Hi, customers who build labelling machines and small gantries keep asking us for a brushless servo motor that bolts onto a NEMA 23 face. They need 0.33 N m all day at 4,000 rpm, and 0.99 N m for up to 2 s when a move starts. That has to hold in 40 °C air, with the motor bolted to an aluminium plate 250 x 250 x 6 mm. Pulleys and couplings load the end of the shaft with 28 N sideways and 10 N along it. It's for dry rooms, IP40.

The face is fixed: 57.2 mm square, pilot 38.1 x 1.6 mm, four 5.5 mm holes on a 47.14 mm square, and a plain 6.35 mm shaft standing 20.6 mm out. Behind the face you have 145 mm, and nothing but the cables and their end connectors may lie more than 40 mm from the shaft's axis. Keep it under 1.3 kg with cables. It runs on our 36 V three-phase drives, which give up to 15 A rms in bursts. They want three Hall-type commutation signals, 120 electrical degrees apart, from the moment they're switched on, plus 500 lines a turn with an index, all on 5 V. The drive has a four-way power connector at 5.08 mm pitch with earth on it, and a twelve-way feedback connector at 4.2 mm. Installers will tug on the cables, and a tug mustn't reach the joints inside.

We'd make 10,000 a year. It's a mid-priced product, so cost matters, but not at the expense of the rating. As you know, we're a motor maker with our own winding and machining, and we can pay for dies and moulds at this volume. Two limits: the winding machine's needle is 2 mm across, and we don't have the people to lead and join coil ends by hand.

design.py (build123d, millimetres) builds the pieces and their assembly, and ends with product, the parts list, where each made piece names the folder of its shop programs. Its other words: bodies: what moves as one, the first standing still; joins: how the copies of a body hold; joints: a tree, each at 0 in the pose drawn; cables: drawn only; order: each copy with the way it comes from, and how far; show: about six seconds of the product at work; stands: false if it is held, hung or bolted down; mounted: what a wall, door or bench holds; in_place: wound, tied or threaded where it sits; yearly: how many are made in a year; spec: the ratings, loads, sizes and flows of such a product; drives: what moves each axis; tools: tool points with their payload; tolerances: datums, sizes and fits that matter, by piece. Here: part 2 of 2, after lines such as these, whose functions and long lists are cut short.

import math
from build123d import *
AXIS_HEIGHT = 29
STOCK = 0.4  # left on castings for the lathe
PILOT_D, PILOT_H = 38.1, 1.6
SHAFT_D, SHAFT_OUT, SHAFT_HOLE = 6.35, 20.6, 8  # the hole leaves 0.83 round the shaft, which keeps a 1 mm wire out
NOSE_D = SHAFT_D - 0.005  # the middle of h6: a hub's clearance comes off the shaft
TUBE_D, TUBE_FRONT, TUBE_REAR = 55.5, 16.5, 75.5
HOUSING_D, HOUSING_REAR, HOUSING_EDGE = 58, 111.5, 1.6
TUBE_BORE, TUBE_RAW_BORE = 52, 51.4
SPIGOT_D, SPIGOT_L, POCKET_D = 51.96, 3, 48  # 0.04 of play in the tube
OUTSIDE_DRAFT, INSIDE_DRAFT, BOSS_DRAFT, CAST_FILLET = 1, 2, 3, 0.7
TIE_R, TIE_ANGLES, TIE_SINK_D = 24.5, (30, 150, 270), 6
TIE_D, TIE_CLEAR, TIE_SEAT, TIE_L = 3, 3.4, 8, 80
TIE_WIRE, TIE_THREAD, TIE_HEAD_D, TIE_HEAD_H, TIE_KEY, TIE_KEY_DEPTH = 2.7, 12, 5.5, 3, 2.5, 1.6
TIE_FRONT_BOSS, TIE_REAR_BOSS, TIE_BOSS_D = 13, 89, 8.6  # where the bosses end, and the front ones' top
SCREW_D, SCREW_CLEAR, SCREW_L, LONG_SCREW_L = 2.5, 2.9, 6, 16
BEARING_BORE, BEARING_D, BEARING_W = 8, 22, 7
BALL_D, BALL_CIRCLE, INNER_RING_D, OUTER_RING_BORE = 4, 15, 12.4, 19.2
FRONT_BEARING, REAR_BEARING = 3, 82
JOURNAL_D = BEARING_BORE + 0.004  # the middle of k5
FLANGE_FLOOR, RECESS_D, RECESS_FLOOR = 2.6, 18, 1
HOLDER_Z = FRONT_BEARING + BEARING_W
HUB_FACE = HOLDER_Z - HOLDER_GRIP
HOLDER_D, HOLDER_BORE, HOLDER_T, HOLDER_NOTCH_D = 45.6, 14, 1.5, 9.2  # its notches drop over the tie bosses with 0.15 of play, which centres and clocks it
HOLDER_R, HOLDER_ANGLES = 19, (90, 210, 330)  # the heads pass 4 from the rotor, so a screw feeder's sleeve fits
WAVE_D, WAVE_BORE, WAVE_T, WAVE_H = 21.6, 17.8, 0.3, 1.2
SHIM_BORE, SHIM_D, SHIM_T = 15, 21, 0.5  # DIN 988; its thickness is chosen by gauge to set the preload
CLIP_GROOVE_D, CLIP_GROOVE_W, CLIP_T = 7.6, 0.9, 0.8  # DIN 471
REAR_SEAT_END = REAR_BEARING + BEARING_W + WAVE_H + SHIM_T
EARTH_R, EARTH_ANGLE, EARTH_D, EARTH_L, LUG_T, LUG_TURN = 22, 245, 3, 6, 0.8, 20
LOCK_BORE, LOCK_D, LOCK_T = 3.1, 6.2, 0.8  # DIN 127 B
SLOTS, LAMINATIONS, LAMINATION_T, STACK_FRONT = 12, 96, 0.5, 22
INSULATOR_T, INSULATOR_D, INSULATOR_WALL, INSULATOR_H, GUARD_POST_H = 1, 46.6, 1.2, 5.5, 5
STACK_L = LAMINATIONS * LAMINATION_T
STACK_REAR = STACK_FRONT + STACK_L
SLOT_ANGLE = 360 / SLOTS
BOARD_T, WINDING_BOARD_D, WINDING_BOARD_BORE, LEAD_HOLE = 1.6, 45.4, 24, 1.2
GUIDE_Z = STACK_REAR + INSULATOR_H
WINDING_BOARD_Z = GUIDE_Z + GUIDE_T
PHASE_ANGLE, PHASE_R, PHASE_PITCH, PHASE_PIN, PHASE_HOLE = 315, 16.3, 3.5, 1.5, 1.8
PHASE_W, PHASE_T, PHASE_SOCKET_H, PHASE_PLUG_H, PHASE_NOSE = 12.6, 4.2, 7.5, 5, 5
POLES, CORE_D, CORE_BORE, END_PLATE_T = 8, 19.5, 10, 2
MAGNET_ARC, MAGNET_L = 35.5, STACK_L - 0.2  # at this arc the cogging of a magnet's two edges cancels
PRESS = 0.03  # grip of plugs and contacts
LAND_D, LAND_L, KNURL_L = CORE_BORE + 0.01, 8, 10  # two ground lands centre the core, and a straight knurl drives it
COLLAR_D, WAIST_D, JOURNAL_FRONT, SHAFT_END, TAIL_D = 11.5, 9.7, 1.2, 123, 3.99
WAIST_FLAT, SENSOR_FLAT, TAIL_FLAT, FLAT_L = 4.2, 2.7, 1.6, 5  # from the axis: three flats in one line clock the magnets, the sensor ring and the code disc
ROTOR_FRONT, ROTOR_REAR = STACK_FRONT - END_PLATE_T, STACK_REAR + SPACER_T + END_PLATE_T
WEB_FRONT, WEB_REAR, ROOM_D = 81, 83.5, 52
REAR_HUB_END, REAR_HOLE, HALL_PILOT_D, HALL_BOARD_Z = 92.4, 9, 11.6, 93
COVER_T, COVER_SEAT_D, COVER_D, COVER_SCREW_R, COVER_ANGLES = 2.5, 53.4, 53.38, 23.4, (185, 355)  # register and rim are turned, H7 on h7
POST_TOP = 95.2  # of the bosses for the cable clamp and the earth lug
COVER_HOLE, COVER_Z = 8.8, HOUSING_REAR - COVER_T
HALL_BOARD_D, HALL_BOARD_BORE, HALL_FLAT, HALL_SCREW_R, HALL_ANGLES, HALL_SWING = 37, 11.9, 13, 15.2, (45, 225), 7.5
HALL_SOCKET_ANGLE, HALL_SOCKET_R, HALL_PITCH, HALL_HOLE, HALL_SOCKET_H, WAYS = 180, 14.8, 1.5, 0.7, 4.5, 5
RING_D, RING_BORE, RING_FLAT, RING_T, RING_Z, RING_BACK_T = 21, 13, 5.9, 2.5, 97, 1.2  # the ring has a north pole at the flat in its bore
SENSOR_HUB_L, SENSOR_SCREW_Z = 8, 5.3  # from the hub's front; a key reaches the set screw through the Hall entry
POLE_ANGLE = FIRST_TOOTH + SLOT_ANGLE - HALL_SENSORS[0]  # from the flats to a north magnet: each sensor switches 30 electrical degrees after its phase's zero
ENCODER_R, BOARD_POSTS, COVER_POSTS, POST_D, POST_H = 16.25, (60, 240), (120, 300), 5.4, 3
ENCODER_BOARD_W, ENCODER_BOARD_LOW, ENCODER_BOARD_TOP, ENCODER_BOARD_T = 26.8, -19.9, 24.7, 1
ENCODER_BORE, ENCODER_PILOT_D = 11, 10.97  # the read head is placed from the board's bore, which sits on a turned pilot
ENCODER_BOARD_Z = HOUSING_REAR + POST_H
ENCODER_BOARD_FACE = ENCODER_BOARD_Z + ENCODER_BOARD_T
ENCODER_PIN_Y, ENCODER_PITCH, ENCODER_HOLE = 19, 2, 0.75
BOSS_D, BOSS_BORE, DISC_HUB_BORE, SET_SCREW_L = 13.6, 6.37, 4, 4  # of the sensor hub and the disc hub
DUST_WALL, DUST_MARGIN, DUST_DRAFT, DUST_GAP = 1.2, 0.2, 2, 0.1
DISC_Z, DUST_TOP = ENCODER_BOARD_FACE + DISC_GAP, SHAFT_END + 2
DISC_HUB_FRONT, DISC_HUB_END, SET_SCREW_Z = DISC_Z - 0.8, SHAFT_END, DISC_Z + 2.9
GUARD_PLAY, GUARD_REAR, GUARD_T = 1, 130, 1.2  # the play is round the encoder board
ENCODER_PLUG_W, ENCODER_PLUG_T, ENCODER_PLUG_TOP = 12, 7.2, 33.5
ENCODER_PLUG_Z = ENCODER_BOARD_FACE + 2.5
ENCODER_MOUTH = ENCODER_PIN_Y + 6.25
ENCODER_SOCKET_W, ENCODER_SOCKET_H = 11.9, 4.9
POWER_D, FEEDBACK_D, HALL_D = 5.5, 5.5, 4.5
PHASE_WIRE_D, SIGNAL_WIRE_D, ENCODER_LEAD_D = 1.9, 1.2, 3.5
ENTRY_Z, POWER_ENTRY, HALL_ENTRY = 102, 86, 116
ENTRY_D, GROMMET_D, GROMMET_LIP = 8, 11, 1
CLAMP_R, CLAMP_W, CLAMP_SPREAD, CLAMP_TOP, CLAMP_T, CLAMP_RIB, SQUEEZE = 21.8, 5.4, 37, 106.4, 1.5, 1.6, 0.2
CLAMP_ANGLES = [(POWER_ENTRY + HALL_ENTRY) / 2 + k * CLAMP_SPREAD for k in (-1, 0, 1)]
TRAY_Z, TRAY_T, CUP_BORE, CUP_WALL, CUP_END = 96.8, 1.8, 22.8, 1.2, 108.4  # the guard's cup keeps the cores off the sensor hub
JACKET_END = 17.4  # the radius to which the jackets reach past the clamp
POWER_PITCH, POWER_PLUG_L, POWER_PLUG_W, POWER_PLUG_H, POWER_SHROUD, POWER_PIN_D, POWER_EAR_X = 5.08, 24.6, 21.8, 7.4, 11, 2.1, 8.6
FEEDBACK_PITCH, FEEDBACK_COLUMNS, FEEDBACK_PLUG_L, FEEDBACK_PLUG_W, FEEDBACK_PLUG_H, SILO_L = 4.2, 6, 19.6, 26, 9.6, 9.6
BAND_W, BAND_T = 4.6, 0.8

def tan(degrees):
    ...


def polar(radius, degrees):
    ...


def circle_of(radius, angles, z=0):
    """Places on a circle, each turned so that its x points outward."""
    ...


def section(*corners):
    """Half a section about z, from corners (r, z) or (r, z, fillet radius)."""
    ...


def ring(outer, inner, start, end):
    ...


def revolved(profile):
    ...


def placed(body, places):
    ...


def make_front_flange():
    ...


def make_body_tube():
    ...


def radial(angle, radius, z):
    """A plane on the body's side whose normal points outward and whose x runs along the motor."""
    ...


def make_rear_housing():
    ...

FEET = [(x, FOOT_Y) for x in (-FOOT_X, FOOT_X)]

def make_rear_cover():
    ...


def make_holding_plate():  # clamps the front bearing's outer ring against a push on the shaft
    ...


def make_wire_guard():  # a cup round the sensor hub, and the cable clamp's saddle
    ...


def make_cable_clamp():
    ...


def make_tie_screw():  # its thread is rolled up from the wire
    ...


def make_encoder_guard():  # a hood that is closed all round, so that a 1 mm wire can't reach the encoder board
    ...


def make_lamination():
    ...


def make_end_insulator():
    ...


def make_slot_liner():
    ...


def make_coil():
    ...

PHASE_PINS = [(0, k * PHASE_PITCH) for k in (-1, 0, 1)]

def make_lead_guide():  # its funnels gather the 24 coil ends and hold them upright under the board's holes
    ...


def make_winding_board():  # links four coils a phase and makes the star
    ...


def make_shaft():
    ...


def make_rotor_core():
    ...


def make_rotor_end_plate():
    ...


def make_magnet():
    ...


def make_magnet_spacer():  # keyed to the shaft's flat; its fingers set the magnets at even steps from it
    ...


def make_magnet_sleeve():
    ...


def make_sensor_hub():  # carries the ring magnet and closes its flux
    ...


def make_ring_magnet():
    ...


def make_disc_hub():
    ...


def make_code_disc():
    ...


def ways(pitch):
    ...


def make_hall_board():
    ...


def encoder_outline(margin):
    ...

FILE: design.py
def make_encoder_board():
    with BuildPart() as board:
        with BuildSketch():
            add(encoder_outline(0))
            Circle(ENCODER_BORE / 2, mode=Mode.SUBTRACT)
            with Locations(*circle_of(ENCODER_R, BOARD_POSTS + COVER_POSTS)):
                Circle(SCREW_CLEAR / 2, mode=Mode.SUBTRACT)
            with Locations(*[(x, ENCODER_PIN_Y) for x in ways(ENCODER_PITCH)]):
                Circle(ENCODER_HOLE / 2, mode=Mode.SUBTRACT)
        extrude(amount=ENCODER_BOARD_T)
    return board.part


DUST_RIM = ENCODER_BOARD_FACE


def dust_shell():
    with BuildPart() as shell:
        extrude(Pos(0, 0, DUST_RIM) * encoder_outline(-DUST_MARGIN), amount=DUST_TOP - DUST_RIM, taper=DUST_DRAFT)
        fillet(shell.faces().sort_by(Axis.Z)[-1].edges(), DUST_WALL + 0.5)
    return shell.part


def make_dust_cover():  # its rim is screwed down on the board, which is the floor of the disc's room
    ceiling, notch = DUST_TOP - DUST_WALL, ENCODER_SOCKET_H + DUST_GAP
    with BuildPart() as cover:
        add(dust_shell())
        with BuildPart(mode=Mode.SUBTRACT) as room:
            extrude(Pos(0, 0, DUST_RIM) * encoder_outline(-DUST_MARGIN - DUST_WALL), amount=ceiling - DUST_RIM, taper=DUST_DRAFT)
            fillet(room.faces().sort_by(Axis.Z)[-1].edges(), 0.5)
        # Two columns, level with the rim, stand on the board and take the screws
        bore = SCREW_CLEAR / 2
        add(placed(revolved(section((0, ENCODER_BOARD_FACE), (bore + 1.1, ENCODER_BOARD_FACE), (bore + 1.25, ceiling, 0.4), (bore + 1.7, ceiling), (bore + 1.7, ceiling + 0.3), (0, ceiling + 0.3))), circle_of(ENCODER_R, COVER_POSTS)))
        add(placed(revolved(section((0, ENCODER_BOARD_FACE), (bore + 0.15, ENCODER_BOARD_FACE), (bore, DUST_TOP), (0, DUST_TOP))), circle_of(ENCODER_R, COVER_POSTS)), mode=Mode.SUBTRACT)
        with BuildSketch(Plane.XZ.offset(-ENCODER_BOARD_TOP)):  # notch that the socket fills
            with Locations((0, DUST_RIM)):
                Trapezoid(ENCODER_SOCKET_W + 2 * (DUST_GAP + notch * tan(BOSS_DRAFT)), notch, 90 - BOSS_DRAFT, align=(Align.CENTER, Align.MIN))
        extrude(amount=3, mode=Mode.SUBTRACT)
    return cover.part


# ---------------------------------------------------------------- bought parts


def make_bearing_inner():
    with BuildPart() as inner:
        revolve(section((BEARING_BORE / 2, 0, 0.3), (INNER_RING_D / 2, 0), (INNER_RING_D / 2, BEARING_W), (BEARING_BORE / 2, BEARING_W, 0.3)), Axis.Z)
        with Locations((0, 0, BEARING_W / 2)):
            Torus(BALL_CIRCLE / 2, BALL_D / 2 + 0.02, mode=Mode.SUBTRACT)
    return inner.part


def make_bearing_outer():
    r, land, shield = BEARING_D / 2, OUTER_RING_BORE / 2, INNER_RING_D / 2 + 0.05
    with BuildPart() as outer:
        revolve(section((shield, 0.3), (land, 0.3), (land, 0), (r, 0, 0.3), (r, BEARING_W, 0.3), (land, BEARING_W), (land, BEARING_W - 0.3), (shield, BEARING_W - 0.3)), Axis.Z)
        with Locations((0, 0, BEARING_W / 2)):
            Torus(BALL_CIRCLE / 2, BALL_D / 2)
    return outer.part


def make_wave_washer():  # at its fitted height, where it gives 30 N
    wave = (WAVE_H - WAVE_T) / 2
    rim = lambda d: Edge.make_spline([(*polar(d / 2, a), wave + wave * math.cos(math.radians(3 * a))) for a in range(0, 360, 10)], periodic=True)
    with BuildPart() as washer:
        extrude(Face.make_surface_from_curves(rim(WAVE_BORE), rim(WAVE_D)), amount=WAVE_T, dir=(0, 0, 1))
    return washer.part


def make_shim():
    with BuildPart() as shim:
        revolve(ring(SHIM_D, SHIM_BORE, 0, SHIM_T), Axis.Z)
    return shim.part


def make_circlip():
    inner = CLIP_GROOVE_D / 2
    with BuildPart() as clip:
        with BuildSketch():
            with Locations((0, 0.3)):
                Circle(inner + 1.2)
            Rectangle(6.6, 10, align=(Align.CENTER, Align.MAX))
            Circle(inner + 3.2, mode=Mode.INTERSECT)
            Circle(inner, mode=Mode.SUBTRACT)
            Rectangle(1.8, 10, align=(Align.CENTER, Align.MAX), mode=Mode.SUBTRACT)
            with Locations((-2.1, -5.4), (2.1, -5.4)):
                Circle(0.6, mode=Mode.SUBTRACT)
        extrude(amount=CLIP_T)
    return clip.part


def shank(d, length):
    return [(d / 2, 0), (d / 2, 0.3 - length), (d / 2 - 0.3, -length), (0, -length)]


def make_pan_screw(d, length):  # ISO 7045
    head, high = {2.5: (5, 2.1), 3: (5.6, 2.4)}[d]
    with BuildPart() as screw:
        revolve(section((0, high), (head / 2, high, high * 0.55), (head / 2, 0), *shank(d, length)), Axis.Z)
        with BuildSketch(Plane.XY.offset(high)):
            Rectangle(d, 0.6)
            Rectangle(0.6, d)
        extrude(amount=-0.6 * high, mode=Mode.SUBTRACT)
    return screw.part


def make_set_screw():  # ISO 4026
    with BuildPart() as screw:
        revolve(section((0, 0), *shank(SCREW_D, SET_SCREW_L)), Axis.Z)
        with BuildSketch():
            RegularPolygon(0.65, 6, major_radius=False)
        extrude(amount=-1.2, mode=Mode.SUBTRACT)
    return screw.part


LUG_BARREL, LUG_CRIMP_L = (-5.5, -10.5, 1.8), 2.5  # from, to, radius; the length that grips the bare wire


def make_earth_lug():
    start, end, r = LUG_BARREL
    with BuildPart() as lug:
        with BuildSketch():
            Circle(3)
            Rectangle(-start + 0.5, 3, align=(Align.MAX, Align.CENTER))
            Circle(EARTH_D / 2 + 0.1, mode=Mode.SUBTRACT)
        extrude(amount=LUG_T)
        with BuildSketch(Plane((end, 0, r), z_dir=(1, 0, 0))):
            Circle(r)
            Circle(0.85, mode=Mode.SUBTRACT)
        extrude(amount=start - end)
        with Locations(Plane((end, 0, r), z_dir=(-1, 0, 0))):
            Hole(PHASE_WIRE_D / 2 + 0.1, start - end - LUG_CRIMP_L)
    return lug.part


def make_lock_washer():  # pressed flat
    with BuildPart() as washer:
        revolve(ring(LOCK_D, LOCK_BORE, 0, LOCK_T), Axis.Z, 350)
    return washer.part


def wall_at(z):
    """Inside and outside radius of the rear housing."""
    return ROOM_D / 2 - (HOUSING_REAR - z) * tan(1.7), HOUSING_D / 2 - (z - TUBE_REAR + STOCK) * tan(0.8)


def make_grommet(cable):  # as it sits in the round wall, with its bore along y
    inner, outer = wall_at(ENTRY_Z)
    with BuildPart() as grommet:
        with BuildSketch(Plane.XZ.offset(-inner + 3)):
            Circle(GROMMET_D / 2)
        extrude(amount=-8)
        revolve(ring(2 * (outer + GROMMET_LIP), 2 * (inner - GROMMET_LIP), -GROMMET_D, GROMMET_D), Axis.Z, mode=Mode.INTERSECT)
        with BuildPart(mode=Mode.SUBTRACT):
            revolve(ring(2 * outer, 2 * inner, -GROMMET_D, GROMMET_D), Axis.Z)
            with Locations(Plane.XZ.offset(-inner)):
                Hole(ENTRY_D / 2, 8)
        with Locations(Plane.XZ.offset(-inner)):
            Hole(cable / 2, 8)
    return grommet.part


def phase_outline(inset):
    """Two cut corners key the phase plug."""
    with BuildSketch() as sketch:
        Rectangle(PHASE_T - 2 * inset, PHASE_W - 2 * inset)
        chamfer(sketch.vertices().group_by(Axis.Y)[-1], 1)
    return sketch.sketch


def make_phase_socket():
    with BuildPart() as socket:
        extrude(phase_outline(0), amount=PHASE_SOCKET_H)
        extrude(Pos(0, 0, PHASE_SOCKET_H) * phase_outline(0.5), amount=-PHASE_NOSE, mode=Mode.SUBTRACT)
        with BuildSketch(Plane.XY.offset(-BOARD_T - 0.6)):
            with Locations(*PHASE_PINS):
                Circle(PHASE_PIN / 2)
        extrude(amount=BOARD_T + PHASE_SOCKET_H - 0.4)
    return socket.part


def make_phase_plug():
    with BuildPart() as plug:
        extrude(phase_outline(0), amount=PHASE_PLUG_H)
        extrude(phase_outline(0.5 - PRESS / 2), amount=-PHASE_NOSE)
        with Locations(*[(*pin, -PHASE_NOSE) for pin in PHASE_PINS]):
            Hole(PHASE_PIN / 2, PHASE_NOSE - 0.5)
        with Locations(*[(*pin, PHASE_PLUG_H) for pin in PHASE_PINS]):
            Hole(PHASE_WIRE_D / 2 + 0.05, 2)
    return plug.part


def keyed_nose(width, thickness, grip=0.0):
    with BuildSketch() as sketch:
        Rectangle(thickness + grip, width + grip)
        chamfer(sketch.vertices().group_by(Axis.X)[-1], 0.6)
    return sketch.sketch


HALL_NOSE, HALL_PLUG_H = (8, 2.5, 3), 1.2


def make_hall_socket():  # JST ZH
    with BuildPart() as socket:
        Box(3.5, 9, HALL_SOCKET_H, align=(Align.CENTER, Align.CENTER, Align.MIN))
        extrude(Pos(0, 0, HALL_SOCKET_H) * keyed_nose(*HALL_NOSE[:2]), amount=-HALL_NOSE[2], mode=Mode.SUBTRACT)
        with Locations(*[(0, y) for y in ways(HALL_PITCH)]):
            Cylinder(0.25, BOARD_T + 1, align=(Align.CENTER, Align.CENTER, Align.MAX))
    return socket.part


def make_hall_plug():
    with BuildPart() as plug:
        Box(3.3, 9, HALL_PLUG_H, align=(Align.CENTER, Align.CENTER, Align.MIN))
        extrude(keyed_nose(*HALL_NOSE[:2], PRESS), amount=-HALL_NOSE[2])
        with Locations(*[(0, y, HALL_PLUG_H) for y in ways(HALL_PITCH)]):
            Hole(0.55, 2)
    return plug.part


ENCODER_NOSE = (10.4, 3.4, 4.5)


def make_encoder_socket():  # side entry, 2 mm pitch
    with BuildPart() as socket:
        with Locations((0, ENCODER_MOUTH, ENCODER_BOARD_FACE)):
            Box(ENCODER_SOCKET_W, 7.6, ENCODER_SOCKET_H, align=(Align.CENTER, Align.MAX, Align.MIN))
        extrude(radial(90, ENCODER_MOUTH, ENCODER_PLUG_Z) * keyed_nose(*ENCODER_NOSE[:2]), amount=-ENCODER_NOSE[2], mode=Mode.SUBTRACT)
        with Locations(*[(x, ENCODER_PIN_Y, ENCODER_BOARD_FACE) for x in ways(ENCODER_PITCH)]):
            Cylinder(0.25, ENCODER_BOARD_T + 1.5, align=(Align.CENTER, Align.CENTER, Align.MAX))
    return socket.part


def make_encoder_plug():
    high = ENCODER_PLUG_TOP - ENCODER_MOUTH
    with BuildPart() as plug:
        Box(ENCODER_PLUG_T, ENCODER_PLUG_W, high, align=(Align.CENTER, Align.CENTER, Align.MIN))
        fillet(plug.edges().filter_by(Axis.Z) + plug.edges().group_by(Axis.Z)[-1], 0.7)
        extrude(keyed_nose(*ENCODER_NOSE[:2], PRESS), amount=-ENCODER_NOSE[2])
        with Locations(*[(0, y, high) for y in ways(ENCODER_PITCH)]):
            Hole(SIGNAL_WIRE_D / 2 + 0.15, 4)
    return plug.part


POWER_WAYS = [(k - 1.5) * POWER_PITCH for k in range(4)]
POWER_PIN_END = 20


def make_power_plug():  # x runs from its mouth to the wires
    with BuildPart() as plug:
        Box(POWER_PLUG_L, POWER_PLUG_W, POWER_PLUG_H, align=(Align.MIN, Align.CENTER, Align.CENTER))
        fillet(plug.edges().filter_by(Axis.X), 0.7)
        with BuildSketch(Plane.YZ):  # the shroud's cut corners show outside too
            with Locations(*[Location((side * POWER_PLUG_W / 2, POWER_PLUG_H / 2), 45) for side in (-1, 1)]):
                Rectangle(2.2, 2.2)
        extrude(amount=POWER_EAR_X, mode=Mode.SUBTRACT)
        with BuildPart() as ears:
            with BuildSketch():
                with Locations((POWER_EAR_X, POWER_PLUG_W / 2 - 1.8)):
                    Trapezoid(4.6, 3.6, 75, align=(Align.CENTER, Align.MIN))
            extrude(amount=POWER_PLUG_H / 2, both=True)
            fillet(ears.faces().sort_by(Axis.Y)[-1].edges(), 0.6)
            mirror(about=Plane.XZ)
        with BuildSketch(Plane.YZ) as mouth:  # two cut corners key the shroud
            Rectangle(POWER_PLUG_W - 1.4, POWER_PLUG_H - 1.4)
            chamfer(mouth.vertices().group_by(Axis.Y)[-1], 1.4)
        extrude(amount=POWER_SHROUD, mode=Mode.SUBTRACT)
        for start, d in ((POWER_SHROUD, POWER_PIN_D), (POWER_SHROUD + 2, POWER_PIN_D + 1)):
            with BuildSketch(Plane.YZ.offset(start)):
                with Locations(*[(y, 0) for y in POWER_WAYS]):
                    Circle(d / 2)
            extrude(amount=POWER_PLUG_L, mode=Mode.SUBTRACT)
    return plug.part


def make_power_pin():
    r, grip, barrel = POWER_PIN_D / 2, (POWER_PIN_D + 1 + PRESS) / 2, POWER_SHROUD + 2
    with BuildPart() as pin:
        revolve(section((0, 1.2), (r, 1.2, r - 0.05), (r, barrel), (grip, barrel), (grip, POWER_PIN_END), (r, POWER_PIN_END), (r, POWER_PIN_END - 4), (0, POWER_PIN_END - 4)), Axis.Z)
    return pin.part


FEEDBACK_WAYS = [((k - (FEEDBACK_COLUMNS - 1) / 2) * FEEDBACK_PITCH, row * FEEDBACK_PITCH / 2) for row in (1, -1) for k in range(FEEDBACK_COLUMNS)]
CONTACT_W, CONTACT_START, CONTACT_END = 2.6, 1, 15


def make_feedback_plug():  # x runs from its mouth to the wires
    top = FEEDBACK_PLUG_H / 2
    with BuildPart() as plug:
        with Locations((SILO_L, 0)):
            Box(FEEDBACK_PLUG_L - SILO_L, FEEDBACK_PLUG_W, FEEDBACK_PLUG_H, align=(Align.MIN, Align.CENTER, Align.CENTER))
        with Locations((FEEDBACK_PLUG_L, 0)):  # rear lip
            Box(1, FEEDBACK_PLUG_W + 1.6, FEEDBACK_PLUG_H + 1.6, align=(Align.MAX, Align.CENTER, Align.CENTER))
        with BuildSketch(Plane.YZ):  # square and chamfered silos key the plug
            for k, way in enumerate(FEEDBACK_WAYS):
                with BuildSketch() as silo:
                    with Locations(way):
                        Rectangle(3.6, 3.6)
                    if (k + 1) // 2 % 2:
                        chamfer(silo.vertices().group_by(Axis.Y)[0], 0.7)
        extrude(amount=SILO_L)
        with Locations(*[(1, side * (FEEDBACK_PLUG_W / 2 - 0.6), -FEEDBACK_PITCH / 2) for side in (-1, 1)]):  # guide ribs on the end silos
            Box(SILO_L - 1, 1.2, 1, align=(Align.MIN, Align.CENTER, Align.CENTER))
        with BuildSketch(Plane.XZ):  # latch: hook, pivot and thumb pad
            Polygon((4.5, top + 1.4), (7, top + 0.4), (7, top + 1.6), (11, top + 1.6), (11, top), (12.4, top), (12.4, top + 1.6), (FEEDBACK_PLUG_L, top + 3), (FEEDBACK_PLUG_L, top + 5), (FEEDBACK_PLUG_L - 1, top + 5),
                    (FEEDBACK_PLUG_L - 1.4, top + 4), (11, top + 3), (4.5, top + 2.6), align=None)
        extrude(amount=2.4, both=True)
        for start, side in ((0, 1.5), (CONTACT_START, CONTACT_W)):
            with BuildSketch(Plane.YZ.offset(start)):
                with Locations(*FEEDBACK_WAYS):
                    Rectangle(side, side)
            extrude(amount=FEEDBACK_PLUG_L, mode=Mode.SUBTRACT)
    return plug.part


def make_feedback_contact():
    with BuildPart() as contact:
        with BuildSketch(Plane.YZ.offset(CONTACT_START)):
            RectangleRounded(CONTACT_W + PRESS, CONTACT_W + PRESS, 0.6)
            Circle(SIGNAL_WIRE_D / 2 + 0.3, mode=Mode.SUBTRACT)
        extrude(amount=CONTACT_END - CONTACT_START)
    return contact.part


# ---------------------------------------------------------------- cables, coiled on the motor as it is packed

MOTOR = Location(Plane((0, 0, AXIS_HEIGHT), x_dir=(0, 1, 0), z_dir=(1, 0, 0)))
POWER_PLUG = Location((-5.5, -5, 89), (22, 24, -12))
FEEDBACK_PLUG = Location((-22.5, 15.5, 74.5), (-15, -1, -21))
PHASE_SOCKET = MOTOR * circle_of(PHASE_R, [PHASE_ANGLE], WINDING_BOARD_Z + BOARD_T)[0]
PHASE_PLUG = PHASE_SOCKET * Pos(0, 0, PHASE_SOCKET_H)
HALL_SOCKET = MOTOR * circle_of(HALL_SOCKET_R, [HALL_SOCKET_ANGLE], HALL_BOARD_Z + BOARD_T)[0]
HALL_PLUG = HALL_SOCKET * Pos(0, 0, HALL_SOCKET_H)
ENCODER_PLUG = MOTOR * Location(radial(90, ENCODER_MOUTH, ENCODER_PLUG_Z))
EARTH_POINT = MOTOR * circle_of(EARTH_R, [EARTH_ANGLE], POST_TOP)[0] * Rot(0, 0, LUG_TURN - 90)
ROTOR = MOTOR * Rot(0, 0, HALL_ENTRY)  # the shaft's flats face the Hall entry


def at(place, point, way):
    """A point and a heading that are given in a place's own frame."""
    spot = (place * Pos(*point)).position
    return spot, ((place * Pos(*point) * Pos(*way)).position - spot).normalized()


def run(*points):
    """A cable's way through points; those that have no heading take it from their neighbours."""
    spots = [Vector(p[0] if len(p) == 2 else p) for p in points]
    way = []
    for k, (p, spot) in enumerate(zip(points, spots)):
        before, after = spot - spots[max(k - 1, 0)], spots[min(k + 1, len(spots) - 1)] - spot
        heading = Vector(p[1]) if len(p) == 2 else before * after.length**2 + after * before.length**2 if 0 < k < len(spots) - 1 else before + after
        way.append((spot, heading.normalized()))
    return way


def entry(angle, radius, way=1, along=0.0, across=0.0):
    return at(MOTOR * Location(radial(angle, radius, ENTRY_Z)), (along, across, 0), (0, 0, way))


def inside(radius, angle, z, turn):
    """A point in the rear housing, heading round the axis."""
    return at(MOTOR * circle_of(radius, [angle], z)[0], (0, 0, 0), (0, turn, 0))


def core(end, k, count, radius):
    """Where the k-th of count cores leaves a jacket's end, heading into it."""
    return at(Location(Plane(end[0], z_dir=end[1])), (*polar(radius, 360 * k / count), 0), (0, 0, -1))


POWER_RUN = run(entry(POWER_ENTRY, JACKET_END), entry(POWER_ENTRY, 27),
                (98, 4, 65), (88.5, 8.5, 69.8), (77, 12.8, 68.3), (60.5, 13.5, 61.5), (37, -4.5, 60.5), (21.5, -17.5, 62), (8, -18, 64.5),
                (-2, -11.5, 65.5), (-5.5, -1, 64.5), (0.5, 14, 62), (20.5, 20, 56), (34, 20.5, 55), (53.5, 19, 56), (70.5, 13.5, 59),
                (82, 1, 61), (82, -14.5, 59.5), (62.5, -28.5, 58), (45.5, -27, 59), (30, -25.5, 62), (13.5, -24.5, 66), (0.5, -21, 67.5),
                (-9, -15, 67.5), (-15, -5.5, 66), (-15, 3, 65.5), (-9, 13.5, 65.5), (4.5, 19.5, 65), (20, 17, 63.5), (41.5, 8, 65),
                (72.5, 0.5, 61.5), (80.5, -9.5, 65), (81, -20, 67), (73.5, -31, 68), (59.5, -33, 68.5), (44, -25.5, 67.5), (28, -21, 69.5),
                (13.5, -17.5, 69), (2, -5.5, 67), (1, 6, 68), (7, 15, 69.5), (16.5, 20, 69.5), (34.5, 17, 65.5), (63, 6.5, 69.5),
                (81, 6.5, 66), (91.5, -2.5, 64.5), (93.5, -17, 66.5), (81, -30, 72.5), (66.5, -32.5, 74.5), (52, -28.5, 75.5), (40.5, -23, 75))
HALL_RUN = run(entry(HALL_ENTRY, JACKET_END), entry(HALL_ENTRY, 27),
                (103.5, -17.5, 64.5), (103.5, -17.5, 73), (99, -14.5, 80.5), (90, -8.5, 83), (79, 2, 78.5), (67, 11.5, 70), (51, 17, 63.5),
                (35.5, 20.5, 62), (23.5, 22, 61.5))
FEEDBACK_RUN = run(HALL_RUN[-1],
                (9, 24, 61), (-6.5, 17.5, 60), (-12.5, 5.5, 59.5), (-11.5, -7.5, 59.5), (-6, -16, 60), (2.5, -22, 60.5), (16.5, -25.5, 59.5),
                (31.5, -26, 55.5), (47.5, -26, 51), (65, -26, 47.5), (80, -24.5, 50.5), (87, -21.5, 57), (86.5, -16, 68.5), (74, -10.5, 76.5),
                (60.5, -7, 77), (47.5, -5, 75.5), (36.5, -1.5, 75), (28, 3.5, 74.5))
ENCODER_RUN = [(111, 4.5, 66.5), (102, 8, 66), (94.5, 13.5, 62)]
# The encoder's wires run in a thin sleeve from the branch, with a loop of slack behind the flange, so that the Hall branch takes a pull first
ENCODER_LEAD = run((HALL_RUN[-2][0], -HALL_RUN[-2][1]), (42.5, 16.5, 60), (42.5, 9, 58.5), (35, 2.5, 58.7), (28.5, -6, 58.2), (25.5, -15.5, 54.5), (22, -22.5, 49),
                   (16.5, -25.5, 46), (10.5, -24.5, 49), (9, -18, 55), (9, -7, 59), (9, 5, 59.2), (10.5, 15, 55.5), (17, 22, 50), (30, 22.5, 48.5), (60, 22.5, 48.5), (76, 22.5, 51), (86, 19.5, 55.5))


def make_sleeve(way, bore, wall):
    """Shrink sleeve on a stretch of cable."""
    with BuildPart() as sleeve:
        with BuildLine() as path:
            for (a, out), (b, into) in zip(way, way[1:]):
                Bezier(a, a + out * (b - a).length / 3, b - into * (b - a).length / 3, b)
        with BuildSketch(Plane(way[0][0], z_dir=way[0][1])):
            Circle(bore / 2 + wall)
            Circle(bore / 2, mode=Mode.SUBTRACT)
        sweep(path=path.wire())
    return sleeve.part


BAND_ROUND = [(0, AXIS_HEIGHT, TUBE_D / 2), (-26, 55, 3), (-25.8, 61, 3), (-22, 75, 3.6), (-1, 75.5, 3.6), (14.5, 66.5, 3), (21, 59, 3.6)]  # what it is stretched over: y, z, radius
BAND_TURNS = [[(28.5, 82), (31, 68), (37, 45), (40, 28), (44, -1)], [(34.5, 82), (37.5, 68), (38, 45), (40.5, 28), (44.5, -1)]]  # x, z along each of its two turns
BAND_DRIFT = [(-32, -0.5), (-3, 1.5), (30, 16)]  # y, and how far the band lies rearward there


def make_rubber_band():
    with BuildPart() as band:
        with BuildSketch(Plane.YZ):
            for grow, mode in ((BAND_T, Mode.ADD), (0, Mode.SUBTRACT)):
                with BuildSketch(mode=mode):
                    for y, z, r in BAND_ROUND:
                        with Locations((y, z)):
                            Circle(r + grow)
                    make_hull()
        extrude(amount=TUBE_REAR)
        with BuildPart(mode=Mode.INTERSECT):
            for turn in BAND_TURNS:
                strip = [(x - BAND_W / 2, z) for x, z in turn] + [(x + BAND_W / 2, z) for x, z in turn[::-1]]
                loft([Face(Wire.make_polygon([(x + drift, y, z) for x, z in strip])) for y, drift in BAND_DRIFT], ruled=True)
    return band.part


def cable(d, finish, way):
    return {"d": d, "finish": finish, "through": [["frame", list(spot), list(heading)] for spot, heading in way]}


def power_end(y):
    return [at(POWER_PLUG, (x, y, 0), (1, 0, 0)) for x in (POWER_PIN_END - 1, POWER_PLUG_L)]


def signal_end(way):
    return [at(FEEDBACK_PLUG, (x, *way), (1, 0, 0)) for x in (CONTACT_END - 1, FEEDBACK_PLUG_L)]


def encoder_wire(k):
    y, top = ways(ENCODER_PITCH)[k], ENCODER_PLUG_TOP - ENCODER_MOUTH
    spread = Vector(0, *polar(1.05, 72 * k + 108))
    points = [tuple(Vector(p) + spread) for p in ENCODER_RUN]
    return run(at(ENCODER_PLUG, (0, y, top - 3), (0, 0, 1)), at(ENCODER_PLUG, (0, y, top - 0.5), (0, 0, 1)), *points, (ENCODER_LEAD[-1][0] + spread, -ENCODER_LEAD[-1][1]))


def round_the_cup(k):
    """The k-th core of the power cable, from the wire guard's side to the jacket; the cores lie one above the other."""
    z, radius = ENTRY_Z + (k - 1.3) * PHASE_WIRE_D * 1.02, CUP_BORE / 2 + CUP_WALL + PHASE_WIRE_D / 2
    along, across = [(-1.5, 0), (-0.4, 1.2), (0.6, -1.2), (1.6, 0)][k]
    return [inside(radius + 0.4, 20, z, 1), inside(radius, 62, z, 1), at(MOTOR * Location(radial(POWER_ENTRY, JACKET_END, ENTRY_Z)), (along, across, 0), (0, -0.5, 1))]


def phase_wire(k):
    return run(*[at(PHASE_PLUG, (*PHASE_PINS[2 - k], z), (0, 0, 1)) for z in (PHASE_PLUG_H - 1.5, PHASE_PLUG_H + 2 + k)], *round_the_cup(k))


def earth_wire():
    """The fourth core goes on past the phase plug: it has the most slack, and is the last to take a pull."""
    barrel = [at(EARTH_POINT, (x, 0, LUG_BARREL[2]), (-1, 0, 0)) for x in (LUG_BARREL[0] - LUG_CRIMP_L - 0.1, LUG_BARREL[1])]
    return run(*barrel, inside(23.2, 302, 101, 1), tuple(inside(19.5, 338, 106.5, 1)[0]), *round_the_cup(len(PHASE_PINS)))


def hall_wire(k):
    y = ways(HALL_PITCH)[k]
    return run(*[at(HALL_PLUG, (0, y, z), (0, 0, 1)) for z in (HALL_PLUG_H - 1.5, HALL_PLUG_H + 0.5 + k)], inside(14, 143, 103 + 1.05 * k, -1), entry(HALL_ENTRY, JACKET_END, 1, 0.7 * (k - 2), 0.8 * (-1) ** k))


PHASE_COLOURS = ["red", "white", "black"]
HALL_COLOURS = ["red", "black", "white", "brown", "orange"]
ENCODER_COLOURS = ["green", "red", "white", "grey", "brown"]
FEEDBACK_COLOURS = ["red", "black", "white", "brown", "orange", "grey", "red", "white", "grey", "brown", "green"]

if __name__ == "__main__":
    flip = Rot(0, 180, 0)
    lamination, insulator, liner, coil, magnet, end_plate = make_lamination(), make_end_insulator(), make_slot_liner(), make_coil(), make_magnet(), make_rotor_end_plate()
    inner, outer, screw, long_screw, tie_screw = make_bearing_inner(), make_bearing_outer(), make_pan_screw(SCREW_D, SCREW_L), make_pan_screw(SCREW_D, LONG_SCREW_L), make_tie_screw()
    pin, contact, set_screw = make_power_pin(), make_feedback_contact(), make_set_screw()

    assembly = Compound(children=[
        MOTOR * make_front_flange(),  # Front flange-1
        MOTOR * make_body_tube(),  # Body tube-1
        MOTOR * make_rear_housing(),  # Rear housing-1
        MOTOR * make_rear_cover(),  # Rear cover-1
        MOTOR * make_encoder_guard(),  # Encoder guard-1
        *[MOTOR * place * flip * tie_screw for place in circle_of(TIE_R, TIE_ANGLES, TIE_SEAT)],  # Tie screw
        *[MOTOR * Pos(0, 0, STACK_FRONT + k * LAMINATION_T) * lamination for k in range(LAMINATIONS)],  # Stator lamination
        MOTOR * Pos(0, 0, STACK_FRONT) * flip * insulator,  # End insulator-1
        MOTOR * Pos(0, 0, STACK_REAR) * insulator,  # End insulator-2
        *[MOTOR * Location((0, 0, STACK_FRONT - INSULATOR_T), (k + 0.5) * SLOT_ANGLE) * liner for k in range(SLOTS)],  # Slot liner
        *[MOTOR * Rot(0, 0, k * SLOT_ANGLE) * coil for k in range(SLOTS)],  # Stator coil
        MOTOR * Pos(0, 0, GUIDE_Z) * make_lead_guide(),  # Lead guide-1
        MOTOR * Pos(0, 0, WINDING_BOARD_Z) * make_winding_board(),  # Winding board-1
        PHASE_SOCKET * make_phase_socket(),  # Phase socket-1
        PHASE_PLUG * make_phase_plug(),  # Phase plug-1
        ROTOR * make_shaft(),  # Shaft-1
        MOTOR * Pos(0, 0, STACK_FRONT) * make_rotor_core(),  # Rotor core-1
        ROTOR * Pos(0, 0, STACK_REAR) * make_magnet_spacer(),  # Magnet spacer-1
        *[ROTOR * Location((0, 0, STACK_FRONT), POLE_ANGLE - MAGNET_ARC / 2 + k * 360 / POLES) * magnet for k in range(POLES)],  # Rotor magnet
        *[MOTOR * Pos(0, 0, z) * end_plate for z in (ROTOR_FRONT, ROTOR_REAR - END_PLATE_T)],  # Rotor end plate
        MOTOR * Pos(0, 0, ROTOR_FRONT) * make_magnet_sleeve(),  # Magnet sleeve-1
        *[MOTOR * Pos(0, 0, z) * inner for z in (FRONT_BEARING, REAR_BEARING)],  # Bearing inner ring
        *[MOTOR * Pos(0, 0, z) * outer for z in (FRONT_BEARING, REAR_BEARING)],  # Bearing outer ring
        MOTOR * Pos(0, 0, FRONT_BEARING - CLIP_T) * make_circlip(),  # Circlip-1
        MOTOR * Pos(0, 0, HOLDER_Z) * make_holding_plate(),  # Holding plate-1
        MOTOR * Pos(0, 0, REAR_BEARING + BEARING_W) * make_wave_washer(),  # Wave washer-1
        MOTOR * Pos(0, 0, REAR_SEAT_END - SHIM_T) * make_shim(),  # Shim-1
        MOTOR * Pos(0, 0, HALL_BOARD_Z) * make_hall_board(),  # Hall board-1
        HALL_SOCKET * make_hall_socket(),  # Hall socket-1
        HALL_PLUG * make_hall_plug(),  # Hall plug-1
        ROTOR * Pos(0, 0, RING_Z) * make_sensor_hub(),  # Sensor hub-1
        ROTOR * Pos(0, 0, RING_Z) * make_ring_magnet(),  # Sensor ring magnet-1
        MOTOR * Pos(0, 0, ENCODER_BOARD_Z) * make_encoder_board(),  # Encoder board-1
        MOTOR * make_encoder_socket(),  # Encoder socket-1
        ENCODER_PLUG * make_encoder_plug(),  # Encoder plug-1
        ROTOR * make_disc_hub(),  # Disc hub-1
        MOTOR * Pos(0, 0, DISC_Z) * make_code_disc(),  # Encoder disc-1
        *[ROTOR * Location(radial(0, flat + SET_SCREW_L, z)) * set_screw for flat, z in ((SENSOR_FLAT, RING_Z + SENSOR_SCREW_Z), (TAIL_FLAT, SET_SCREW_Z))],  # Set screw
        MOTOR * make_dust_cover(),  # Encoder dust cover-1
        *[MOTOR * place * screw for place in circle_of(HOLDER_R, HOLDER_ANGLES, HOLDER_Z + HOLDER_T)],  # Screw
        *[MOTOR * place * screw for place in circle_of(HALL_SCREW_R, HALL_ANGLES, HALL_BOARD_Z + BOARD_T)],  # Screw
        *[MOTOR * place * screw for place in circle_of(COVER_SCREW_R, COVER_ANGLES, HOUSING_REAR)],  # Screw
        *[MOTOR * place * screw for place in circle_of(ENCODER_R, BOARD_POSTS, ENCODER_BOARD_FACE)],  # Screw
        *[MOTOR * Pos(*foot, HOUSING_REAR + GUARD_T) * screw for foot in FEET],  # Screw
        *[MOTOR * place * long_screw for place in circle_of(ENCODER_R, COVER_POSTS, DUST_TOP)],  # Dust cover screw
        EARTH_POINT * make_earth_lug(),  # Earth lug-1
        EARTH_POINT * Pos(0, 0, LUG_T) * make_lock_washer(),  # Lock washer-1
        EARTH_POINT * Pos(0, 0, LUG_T + LOCK_T) * make_pan_screw(EARTH_D, EARTH_L),  # Earth screw-1
        MOTOR * Location((0, 0, ENTRY_Z), POWER_ENTRY - 90) * make_grommet(POWER_D),  # Power grommet-1
        MOTOR * Location((0, 0, ENTRY_Z), HALL_ENTRY - 90) * make_grommet(HALL_D),  # Hall grommet-1
        MOTOR * make_wire_guard(),  # Wire guard-1
        MOTOR * make_cable_clamp(),  # Cable clamp-1
        *[MOTOR * place * long_screw for place in circle_of(CLAMP_R, CLAMP_ANGLES, CLAMP_TOP)],  # Clamp screw
        POWER_PLUG * make_power_plug(),  # Power plug-1
        *[POWER_PLUG * Pos(0, y, 0) * Rot(0, 90, 0) * pin for y in POWER_WAYS],  # Power pin
        FEEDBACK_PLUG * make_feedback_plug(),  # Feedback plug-1
        *[FEEDBACK_PLUG * Pos(0, *way) * contact for way in FEEDBACK_WAYS[:len(FEEDBACK_COLOURS)]],  # Feedback contact
        make_sleeve(POWER_RUN[-3:], POWER_D, 0.7),  # Power sleeve-1
        make_sleeve(FEEDBACK_RUN[-3:], FEEDBACK_D, 0.5),  # Feedback sleeve-1
        make_sleeve(FEEDBACK_RUN[-6:-3], FEEDBACK_D, 0.3),  # Cable marker-1
        make_sleeve(HALL_RUN[-2:], FEEDBACK_D, 0.6),  # Branch sleeve-1
        make_rubber_band(),  # Rubber band-1
    ])


def copies(name, first, last=None):
    return [f"{name}-{k}" for k in (range(first, last + 1) if last else range(1, first + 1))]


def put(names, way=(1, 0, 0), travel=30):
    return {"put": [names] if isinstance(names, str) else names, "from": list(way), "travel": travel}


def made(folder, material, finish, **more):
    return {"folder": folder, "material": material, "finish": finish, **more}


def bought(name, material, finish, grams, **more):
    return {"bought": name, "material": material, "finish": finish, "grams": grams, **more}


def thread(male, start, end):
    return {"male": male, "d": TIE_D, "pitch": 0.5, "from": list(start), "to": list(end)}


def heading(place, way):
    return list(at(place, (0, 0, 0), way)[1])


FORWARD, UP = (-1, 0, 0), (0, 0, 1)
STACK, COILS, LINERS, MAGNETS = copies("Stator lamination", LAMINATIONS), copies("Stator coil", SLOTS), copies("Slot liner", SLOTS), copies("Rotor magnet", POLES)
PINS, CONTACTS = copies("Power pin", len(POWER_WAYS)), copies("Feedback contact", len(FEEDBACK_COLOURS))
WHITE_NYLON = "#d8d8d4 plastic"

product = {
    "name": "Size 23 brushless DC servo motor with Hall sensors and encoder",
    "yearly": 10000,
    "pieces": {
        "Front flange": made("front_flange", "aluminium A380", "aluminium"),
        "Body tube": made("body_tube", "aluminium 6063-T6", "#1c1c1c anodised"),
        "Rear housing": made("rear_housing", "aluminium A380", "#8a8a8c paint",
                             threads=[thread(False, (*polar(TIE_R, a), WEB_FRONT), (*polar(TIE_R, a), TIE_REAR_BOSS)) for a in TIE_ANGLES]),
        "Rear cover": made("rear_cover", "aluminium A380", "aluminium"),
        "Tie screw": made("tie_screw", "bolt steel 23MnB4", "blackened steel", threads=[thread(True, (0, 0, -TIE_L), (0, 0, TIE_THREAD - TIE_L))]),
        "Encoder guard": made("encoder_guard", "PBT-GF30 V0", "black plastic"),
        "Holding plate": made("holding_plate", "steel DC01", "zinc steel"),
        "Stator lamination": made("stator_lamination", "electrical steel M400-50A", "steel"),
        "End insulator": made("end_insulator", "PBT-GF30 V0", "#e8e0c8 plastic"),
        "Slot liner": made("slot_liner", "PET", "white plastic", flexible=True),
        "Stator coil": made("stator_coil", "copper", "copper", flexible=True),
        "Lead guide": made("lead_guide", "PBT-GF30 V0", "#e8e0c8 plastic"),
        "Winding board": made("winding_board", "FR4", "green"),
        "Shaft": made("shaft", "stainless steel 420", "bright steel"),
        "Rotor core": made("rotor_core", "free-cutting steel 11SMnPb30", "steel"),
        "Rotor end plate": made("rotor_end_plate", "brass C260", "brass"),
        "Magnet spacer": made("magnet_spacer", "PBT-GF30 V0", "black plastic"),
        "Magnet sleeve": made("magnet_sleeve", "stainless steel 304", "stainless steel"),
        "Sensor hub": made("sensor_hub", "free-cutting steel 11SMnPb30", "blackened steel"),
        "Hall board": made("hall_board", "FR4", "green"),
        "Encoder board": made("encoder_board", "FR4", "green"),
        "Disc hub": made("disc_hub", "aluminium 6061-T6", "aluminium"),
        "Encoder dust cover": made("dust_cover", "PBT-GF30 V0", "black plastic"),
        "Wire guard": made("wire_guard", "PBT-GF30 V0", "black plastic"),
        "Cable clamp": made("cable_clamp", "PBT-GF30 V0", "black plastic"),
        "Rotor magnet": bought("arc magnet N38SH 24.25 x 19.54 x 47.8, 35.5 degrees, nickel plated", "neodymium", "nickel", 5.7),
        "Sensor ring magnet": bought("bonded ring magnet 21 x 13 x 2.5, 8 poles on its face, north at a flat in its bore", "neodymium", "dark grey", 3),
        "Encoder disc": bought("reflective encoder code disc 22 x 9, 500 lines with index", "stainless steel", "chrome", 0.7),
        "Bearing inner ring": {"bought": "BEARING 608"},
        "Bearing outer ring": {"bought": "BEARING 608"},
        "Wave washer": bought("wave spring washer for bearing 608, 21.6 x 17.8 x 0.3, 30 N", "spring steel", "bright steel", 0.28, flexible=True),
        "Shim": bought("shim ring 15 x 21 x 0.5, steel, DIN 988", "steel", "steel", 0.67),
        "Circlip": bought("shaft circlip DIN 471 8 x 0.8, groove 7.6 x 0.9", "spring steel", "blackened spring steel", 0.24, flexible=True),
        "Screw": {"bought": f"ISO7045 M{SCREW_D}x{SCREW_L}, thread lock"},
        "Dust cover screw": {"bought": f"ISO7045 M{SCREW_D}x{LONG_SCREW_L}, thread lock"},
        "Clamp screw": {"bought": f"ISO7045 M{SCREW_D}x{LONG_SCREW_L}, thread lock"},
        "Earth screw": {"bought": f"ISO7045 M{EARTH_D}x{EARTH_L}"},
        "Set screw": {"bought": f"ISO4026 M{SCREW_D}x{SET_SCREW_L}, thread lock"},
        "Lock washer": bought("spring lock washer DIN 127 B M3, 3.1 x 6.2 x 0.8", "spring steel", "zinc steel", 0.13),
        "Earth lug": bought("crimp ring terminal M3 with insulation grip, 0.5-1.5 mm2", "copper", "tin", 0.4),
        "Phase socket": bought("keyed 3-pole board socket, 3.5 mm pitch, 15 A", "pa66", "yellow plastic", 1),
        "Phase plug": bought("keyed 3-pole cable plug, 3.5 mm pitch, 15 A", "pa66", "yellow plastic", 1.2),
        "Hall socket": bought("JST ZH socket B5B-ZR, 5 ways", "pa66", WHITE_NYLON, 0.2),
        "Hall plug": bought("JST ZH plug ZHR-5 with contacts", "pa66", WHITE_NYLON, 0.2),
        "Encoder socket": bought("keyed side-entry socket, 5 ways, 2 mm pitch", "pa66", WHITE_NYLON, 0.4),
        "Encoder plug": bought("keyed plug with contacts, 5 ways, 2 mm pitch", "pa66", WHITE_NYLON, 1),
        "Power plug": bought("Mate-N-Lok pin housing, 4 ways, 5.08 mm pitch", "pa66", WHITE_NYLON, 2.9),
        "Power pin": bought("Mate-N-Lok crimp pin 2.1 mm, 13 A", "brass", "tin", 0.4),
        "Feedback plug": bought("Mini-Fit Jr receptacle housing, 12 ways, 4.2 mm pitch", "pa66", WHITE_NYLON, 2.9),
        "Feedback contact": bought("Mini-Fit Jr crimp socket contact", "brass", "tin", 0.13),
        "Power grommet": bought("rubber grommet for an 8 mm hole in a 3 mm wall, cable 5.5", "rubber", "black rubber", 0.35, flexible=True),
        "Hall grommet": bought("rubber grommet for an 8 mm hole in a 3 mm wall, cable 4.5", "rubber", "black rubber", 0.4, flexible=True),
        "Power sleeve": bought("heat-shrink sleeve 9.5 x 28", "polyolefin", "#2a2a2a rubber", 0.4, flexible=True),
        "Feedback sleeve": bought("heat-shrink sleeve 9.5 x 20", "polyolefin", "#2a2a2a rubber", 0.2, flexible=True),
        "Branch sleeve": bought("heat-shrink sleeve 9.5 x 12", "polyolefin", "#2a2a2a rubber", 0.2, flexible=True),
        "Cable marker": bought("heat-shrink cable marker sleeve 9.5 x 32", "polyolefin", "#a4a8b0 plastic", 0.2, flexible=True),
        "Rubber band": bought("rubber band 90 x 5, doubled", "rubber", "#b8a078 rubber", 1.3, flexible=True),
    },
    "bodies": {
        "frame": ["Front flange-1"],
        "rotor": ["Shaft-1", "Rotor core-1", "Magnet spacer-1", *MAGNETS, *copies("Rotor end plate", 2), "Magnet sleeve-1", *copies("Bearing inner ring", 2), "Circlip-1",
                  "Sensor hub-1", "Sensor ring magnet-1", "Disc hub-1", "Encoder disc-1", *copies("Set screw", 2)],
    },
    "joins": [
        *[[a, b, "glue"] for a, b in zip(STACK[1:], STACK)],  # self-bonding varnish
        *[[name, "Body tube-1", "glue"] for name in STACK],
        *[[name, "Winding board-1", "solder"] for name in COILS],
        ["Phase socket-1", "Winding board-1", "solder"], ["Hall socket-1", "Hall board-1", "solder"], ["Encoder socket-1", "Encoder board-1", "solder"],
        ["Phase plug-1", "Phase socket-1", "press"], ["Hall plug-1", "Hall socket-1", "press"], ["Encoder plug-1", "Encoder socket-1", "press"],
        ["Rotor core-1", "Shaft-1", "press"],
        *[[name, "Shaft-1", "press"] for name in copies("Bearing inner ring", 2)],
        *[[name, "Rotor core-1", "glue"] for name in [*MAGNETS, "Rotor end plate-1", "Magnet spacer-1"]],
        *[["Magnet sleeve-1", name, "glue"] for name in MAGNETS + copies("Rotor end plate", 2)],
        ["Sensor ring magnet-1", "Sensor hub-1", "glue"], ["Encoder disc-1", "Disc hub-1", "glue"],
        *[[name, "Power plug-1", "press"] for name in PINS],
        *[[name, "Feedback plug-1", "press"] for name in CONTACTS],
        ["Rubber band-1", "Body tube-1", "tie"],
    ],
    "joints": [{"name": "shaft", "type": "hinge", "on": "frame", "moves": "rotor", "at": [0, 0, AXIS_HEIGHT], "axis": [1, 0, 0]}],
    # 48 turns a phase give 0.085 N m/A when hot: 4 A rated, 12 A peak. Back EMF 31.7 V at 4000 rpm when cold; cogging 0.004 N m; 0.22 ohm a phase when cold.
    # Insulation class B, 130 C. The rating holds in air of 40 C with the flange bolted to an aluminium plate 250 x 250 x 6: 27 W of loss then bring the housing to 75 C and the winding to 90 C.
    # The peak heats the copper by 5 K a second; the drive's I2t limit ends it after 2 s.
    "drives": [{"joint": "shaft", "by": [STACK[LAMINATIONS // 2], "Rotor magnet-1"], "rated": 0.33, "peak": 0.99, "speed": 4000 * 6, "brake": False}],
    "tools": [{"on": "Shaft-1", "at": [-SHAFT_OUT, 0, AXIS_HEIGHT], "payload_kg": 2.85}],
    # Rails, both from the outside drive, which also holds the stop circuit and cuts the phases:
    #   36 V switched, 4 A rated, 12 A peak: power plug ways 1 to 3 > power cable > phase plug > winding board > twelve coils in star.
    #   Earth: power plug way 4 > fourth core of the power cable > lug inside the rear housing; the tie screws bond the front flange.
    #   5 V, 30 mA: feedback plug ways 1 to 5 (5 V, 0 V, Hall V, U, W) > feedback cable > Hall branch > Hall plug > Hall board.
    #   5 V, 50 mA: feedback plug ways 7 to 11 (5 V, index, A, B, 0 V) > feedback cable > five wires in the encoder lead > encoder plug > encoder board.
    #   Way 6 is the feedback cable's screen, earthed at the drive; way 12 is spare.
    "cables": [
        cable(POWER_D, "#1e1e1e rubber", POWER_RUN),
        cable(HALL_D, "#262626 rubber", HALL_RUN),
        cable(FEEDBACK_D, "#48484c plastic", FEEDBACK_RUN),
        cable(ENCODER_LEAD_D, "#262626 rubber", ENCODER_LEAD),
        *[cable(PHASE_WIRE_D, f"{colour} plastic", run(*power_end(POWER_WAYS[3 - k]), core(POWER_RUN[-1], k - 1, 4, 1.35))) for k, colour in enumerate(["grey", *PHASE_COLOURS])],
        *[cable(PHASE_WIRE_D, f"{colour} plastic", phase_wire(k)) for k, colour in enumerate(PHASE_COLOURS[::-1])],
        cable(PHASE_WIRE_D, "grey plastic", earth_wire()),
        *[cable(1, f"{colour} plastic", hall_wire(k)) for k, colour in enumerate(HALL_COLOURS)],
        *[cable(SIGNAL_WIRE_D, f"{colour} plastic", encoder_wire(k)) for k, colour in enumerate(ENCODER_COLOURS)],
        *[cable(SIGNAL_WIRE_D, f"{colour} plastic", run(*signal_end(FEEDBACK_WAYS[k]), core(FEEDBACK_RUN[-1], k, len(FEEDBACK_COLOURS), 1.9))) for k, colour in enumerate(FEEDBACK_COLOURS)],
    ],
    "order": [
        # The rotor is magnetised, with its flats as the datum, and balanced before its bearings go on; not listed as steps
        {"group": "rotor", "steps": [
            {"put": ["Shaft-1"]}, put("Rotor end plate-1", travel=105), put("Rotor core-1", travel=105), put("Magnet spacer-1", travel=65),
            *[put(name, heading(ROTOR, (*polar(1, POLE_ANGLE + k * 360 / POLES), 0)), 10) for k, name in enumerate(MAGNETS)], put("Rotor end plate-2", travel=55), put("Magnet sleeve-1", travel=105),
            put("Holding plate-1", FORWARD, 35), put(["Bearing inner ring-1", "Bearing outer ring-1"], FORWARD, 35), put("Circlip-1", FORWARD), put(["Bearing inner ring-2", "Bearing outer ring-2"], travel=45)]},
        {"group": "winding board", "steps": [{"put": ["Winding board-1"]}, put("Phase socket-1")]},
        {"group": "stator", "steps": [
            {"put": STACK[:1]}, *[put(name, travel=5) for name in STACK[1:]], put(LINERS, travel=55), put("End insulator-1", FORWARD), put("End insulator-2"),
            *[{"put": [name], "in_place": "wound"} for name in COILS], put("Lead guide-1"), put("@winding board"), put("Body tube-1", FORWARD, 65)]},
        {"group": "rear housing", "steps": [
            {"put": ["Rear housing-1"]}, put("Shim-1", FORWARD), put("Wave washer-1", FORWARD),
            put("Power grommet-1", entry(POWER_ENTRY, 0)[1], 10), put("Hall grommet-1", entry(HALL_ENTRY, 0)[1], 10)]},
        {"group": "Hall board", "steps": [{"put": ["Hall board-1"]}, put("Hall socket-1")]},
        {"group": "sensor ring", "steps": [{"put": ["Sensor hub-1"]}, put("Sensor ring magnet-1", FORWARD)]},
        {"group": "encoder board", "steps": [{"put": ["Encoder board-1"]}, put("Encoder socket-1")]},
        {"group": "code wheel", "steps": [{"put": ["Disc hub-1"]}, put("Encoder disc-1", FORWARD)]},
        {"group": "power plug", "steps": [{"put": ["Power plug-1"]}, put(PINS, heading(POWER_PLUG, (1, 0, 0)))]},
        {"group": "feedback plug", "steps": [{"put": ["Feedback plug-1"]}, put(CONTACTS, heading(FEEDBACK_PLUG, (1, 0, 0)))]},
        {"put": ["Front flange-1"]}, put("@rotor", travel=45), put(copies("Screw", 3), travel=115),
        put("@stator", travel=110), put("@rear housing", travel=55),
        put(copies("Tie screw", 3), FORWARD, 110),  # 1 N m, with thread lock, which is not listed
        put("@Hall board"), put(copies("Screw", 4, 5), travel=35), put("@sensor ring"), put("Set screw-1", heading(ROTOR, (1, 0, 0))),
        # The flats time the sensors to 5 degrees; the Hall board is now trimmed in its slots, on test leads and before the cables go in; not listed as a step
        # Each cable goes through its grommet and sleeves before its contacts are latched into the plugs; listed without the cables
        put("Wire guard-1"), put("Phase plug-1", travel=45), put("Hall plug-1"), put("Earth lug-1"), put("Lock washer-1"), put("Earth screw-1"),
        put("Cable clamp-1"), put(copies("Clamp screw", 3)),
        put("Rear cover-1"), put(copies("Screw", 6, 7)), put("@encoder board"), put(copies("Screw", 8, 9)), put("@code wheel"), put("Set screw-2", heading(ROTOR, (1, 0, 0))),
        put("Encoder dust cover-1"), put(copies("Dust cover screw", 2)), put("Encoder guard-1"), put(copies("Screw", 10, 11)), put("Encoder plug-1", UP),
        {"put": ["Branch sleeve-1", "Cable marker-1", "Feedback sleeve-1", "Power sleeve-1"], "in_place": "threaded"},
        put("@feedback plug", FORWARD), put("@power plug", UP), {"put": ["Rubber band-1"], "in_place": "wound"},
    ],
    "show": [{"move": {"shaft": 90}, "seconds": 0.7}, {"move": {"shaft": -180}, "seconds": 1}, {"move": {"shaft": 1440}, "seconds": 3, "steady": True}, {"move": {"shaft": 0}, "seconds": 1.5}],
    "tolerances": {
        "Front flange": {"datums": [[*polar(TIE_R, 0), 0], [PILOT_D / 2, 0, -PILOT_H / 2]],
                         "features": [{"at": [PILOT_D / 2, 0, -PILOT_H / 2], "size": "js8"}, {"at": [0, 0, FRONT_BEARING + BEARING_W / 2], "size": "H7", "position": 0.04, "ra": 0.8},
                                      {"at": [RECESS_D / 2 + 1, 0, FRONT_BEARING], "place": 0.02}, {"at": [*polar(HOLDER_R + 2, HOLDER_ANGLES[0]), HUB_FACE], "place": 0.02}]},
        "Rear housing": {"datums": [[TUBE_D / 2 - 0.5, 0, TUBE_REAR], [SPIGOT_D / 2, 0, TUBE_REAR - SPIGOT_L / 2]],
                         "features": [{"at": [0, 0, REAR_BEARING + BEARING_W / 2], "size": "H7", "position": 0.03, "ra": 0.8},
                                      {"at": [0, -COVER_SEAT_D / 2, COVER_Z + 1], "size": "H7", "position": 0.03}, {"at": [0, -COVER_SEAT_D / 2 + 0.3, COVER_Z], "place": 0.05}]},
        # With these the read head lies within 0.2 of its track, and its gap is 1 within 0.25
        "Rear cover": {"datums": [[0, -COVER_D / 2 + 0.3, COVER_Z], [0, -COVER_D / 2, COVER_Z + 1]],
                       "features": [{"at": [0, -COVER_D / 2, COVER_Z + 1], "size": "h7"}, {"at": [ENCODER_PILOT_D / 2, 0, ENCODER_BOARD_Z + 0.4], "size": "h7", "position": 0.03},
                                    {"at": [*polar(ENCODER_R + 2, BOARD_POSTS[0]), ENCODER_BOARD_Z], "place": 0.05}]},
        "Encoder board": {"features": [{"at": [0, 0, ENCODER_BOARD_T / 2], "size": [0, 0.1]}]},
        "Disc hub": {"features": [{"at": [0, 0, DISC_Z], "size": "H7"}]},
        "Body tube": {"features": [{"at": [TUBE_BORE / 2, 0, STACK_FRONT + STACK_L / 2], "size": "H8"}, {"at": [TUBE_D / 2 - 0.5, 0, TUBE_REAR], "place": 0.05}]},
        "Rotor core": {"features": [{"at": [0, 0, STACK_L / 2], "size": "H7"}]},
        "Shaft": {"features": [{"at": [JOURNAL_D / 2, 0, z + BEARING_W / 2], "size": "js5", "ra": 0.4} for z in (FRONT_BEARING, REAR_BEARING)]
                  + [{"at": [LAND_D / 2, 0, z], "size": "js5"} for z in (ROTOR_FRONT + KNURL_L + LAND_L / 2, STACK_REAR - LAND_L / 2)]
                  + [{"at": [NOSE_D / 2, 0, -SHAFT_OUT / 2], "size": "js6", "position": 0.02},
                     {"at": [-TAIL_D / 2, 0, SET_SCREW_Z], "size": "js6", "position": 0.02}, {"at": [-TAIL_D / 2 - 0.5, 0, DISC_HUB_FRONT], "place": 0.05}]},
    },
    "stands": False, "mounted": ["Front flange-1"],
    "spec": {"grams": 1130,
             "volts": 36, "watts": 165, "ip": 40, "rpm": 4000,
             "mates": [["Front flange-1", "NEMA 23"]],
             "loads": [{"on": "Shaft-1", "newtons": 28, "way": [0, 0, -1], "at": [-SHAFT_OUT, 0, AXIS_HEIGHT]}, {"on": "Shaft-1", "newtons": 10, "way": [1, 0, 0], "at": [-SHAFT_OUT, 0, AXIS_HEIGHT]}]},
}
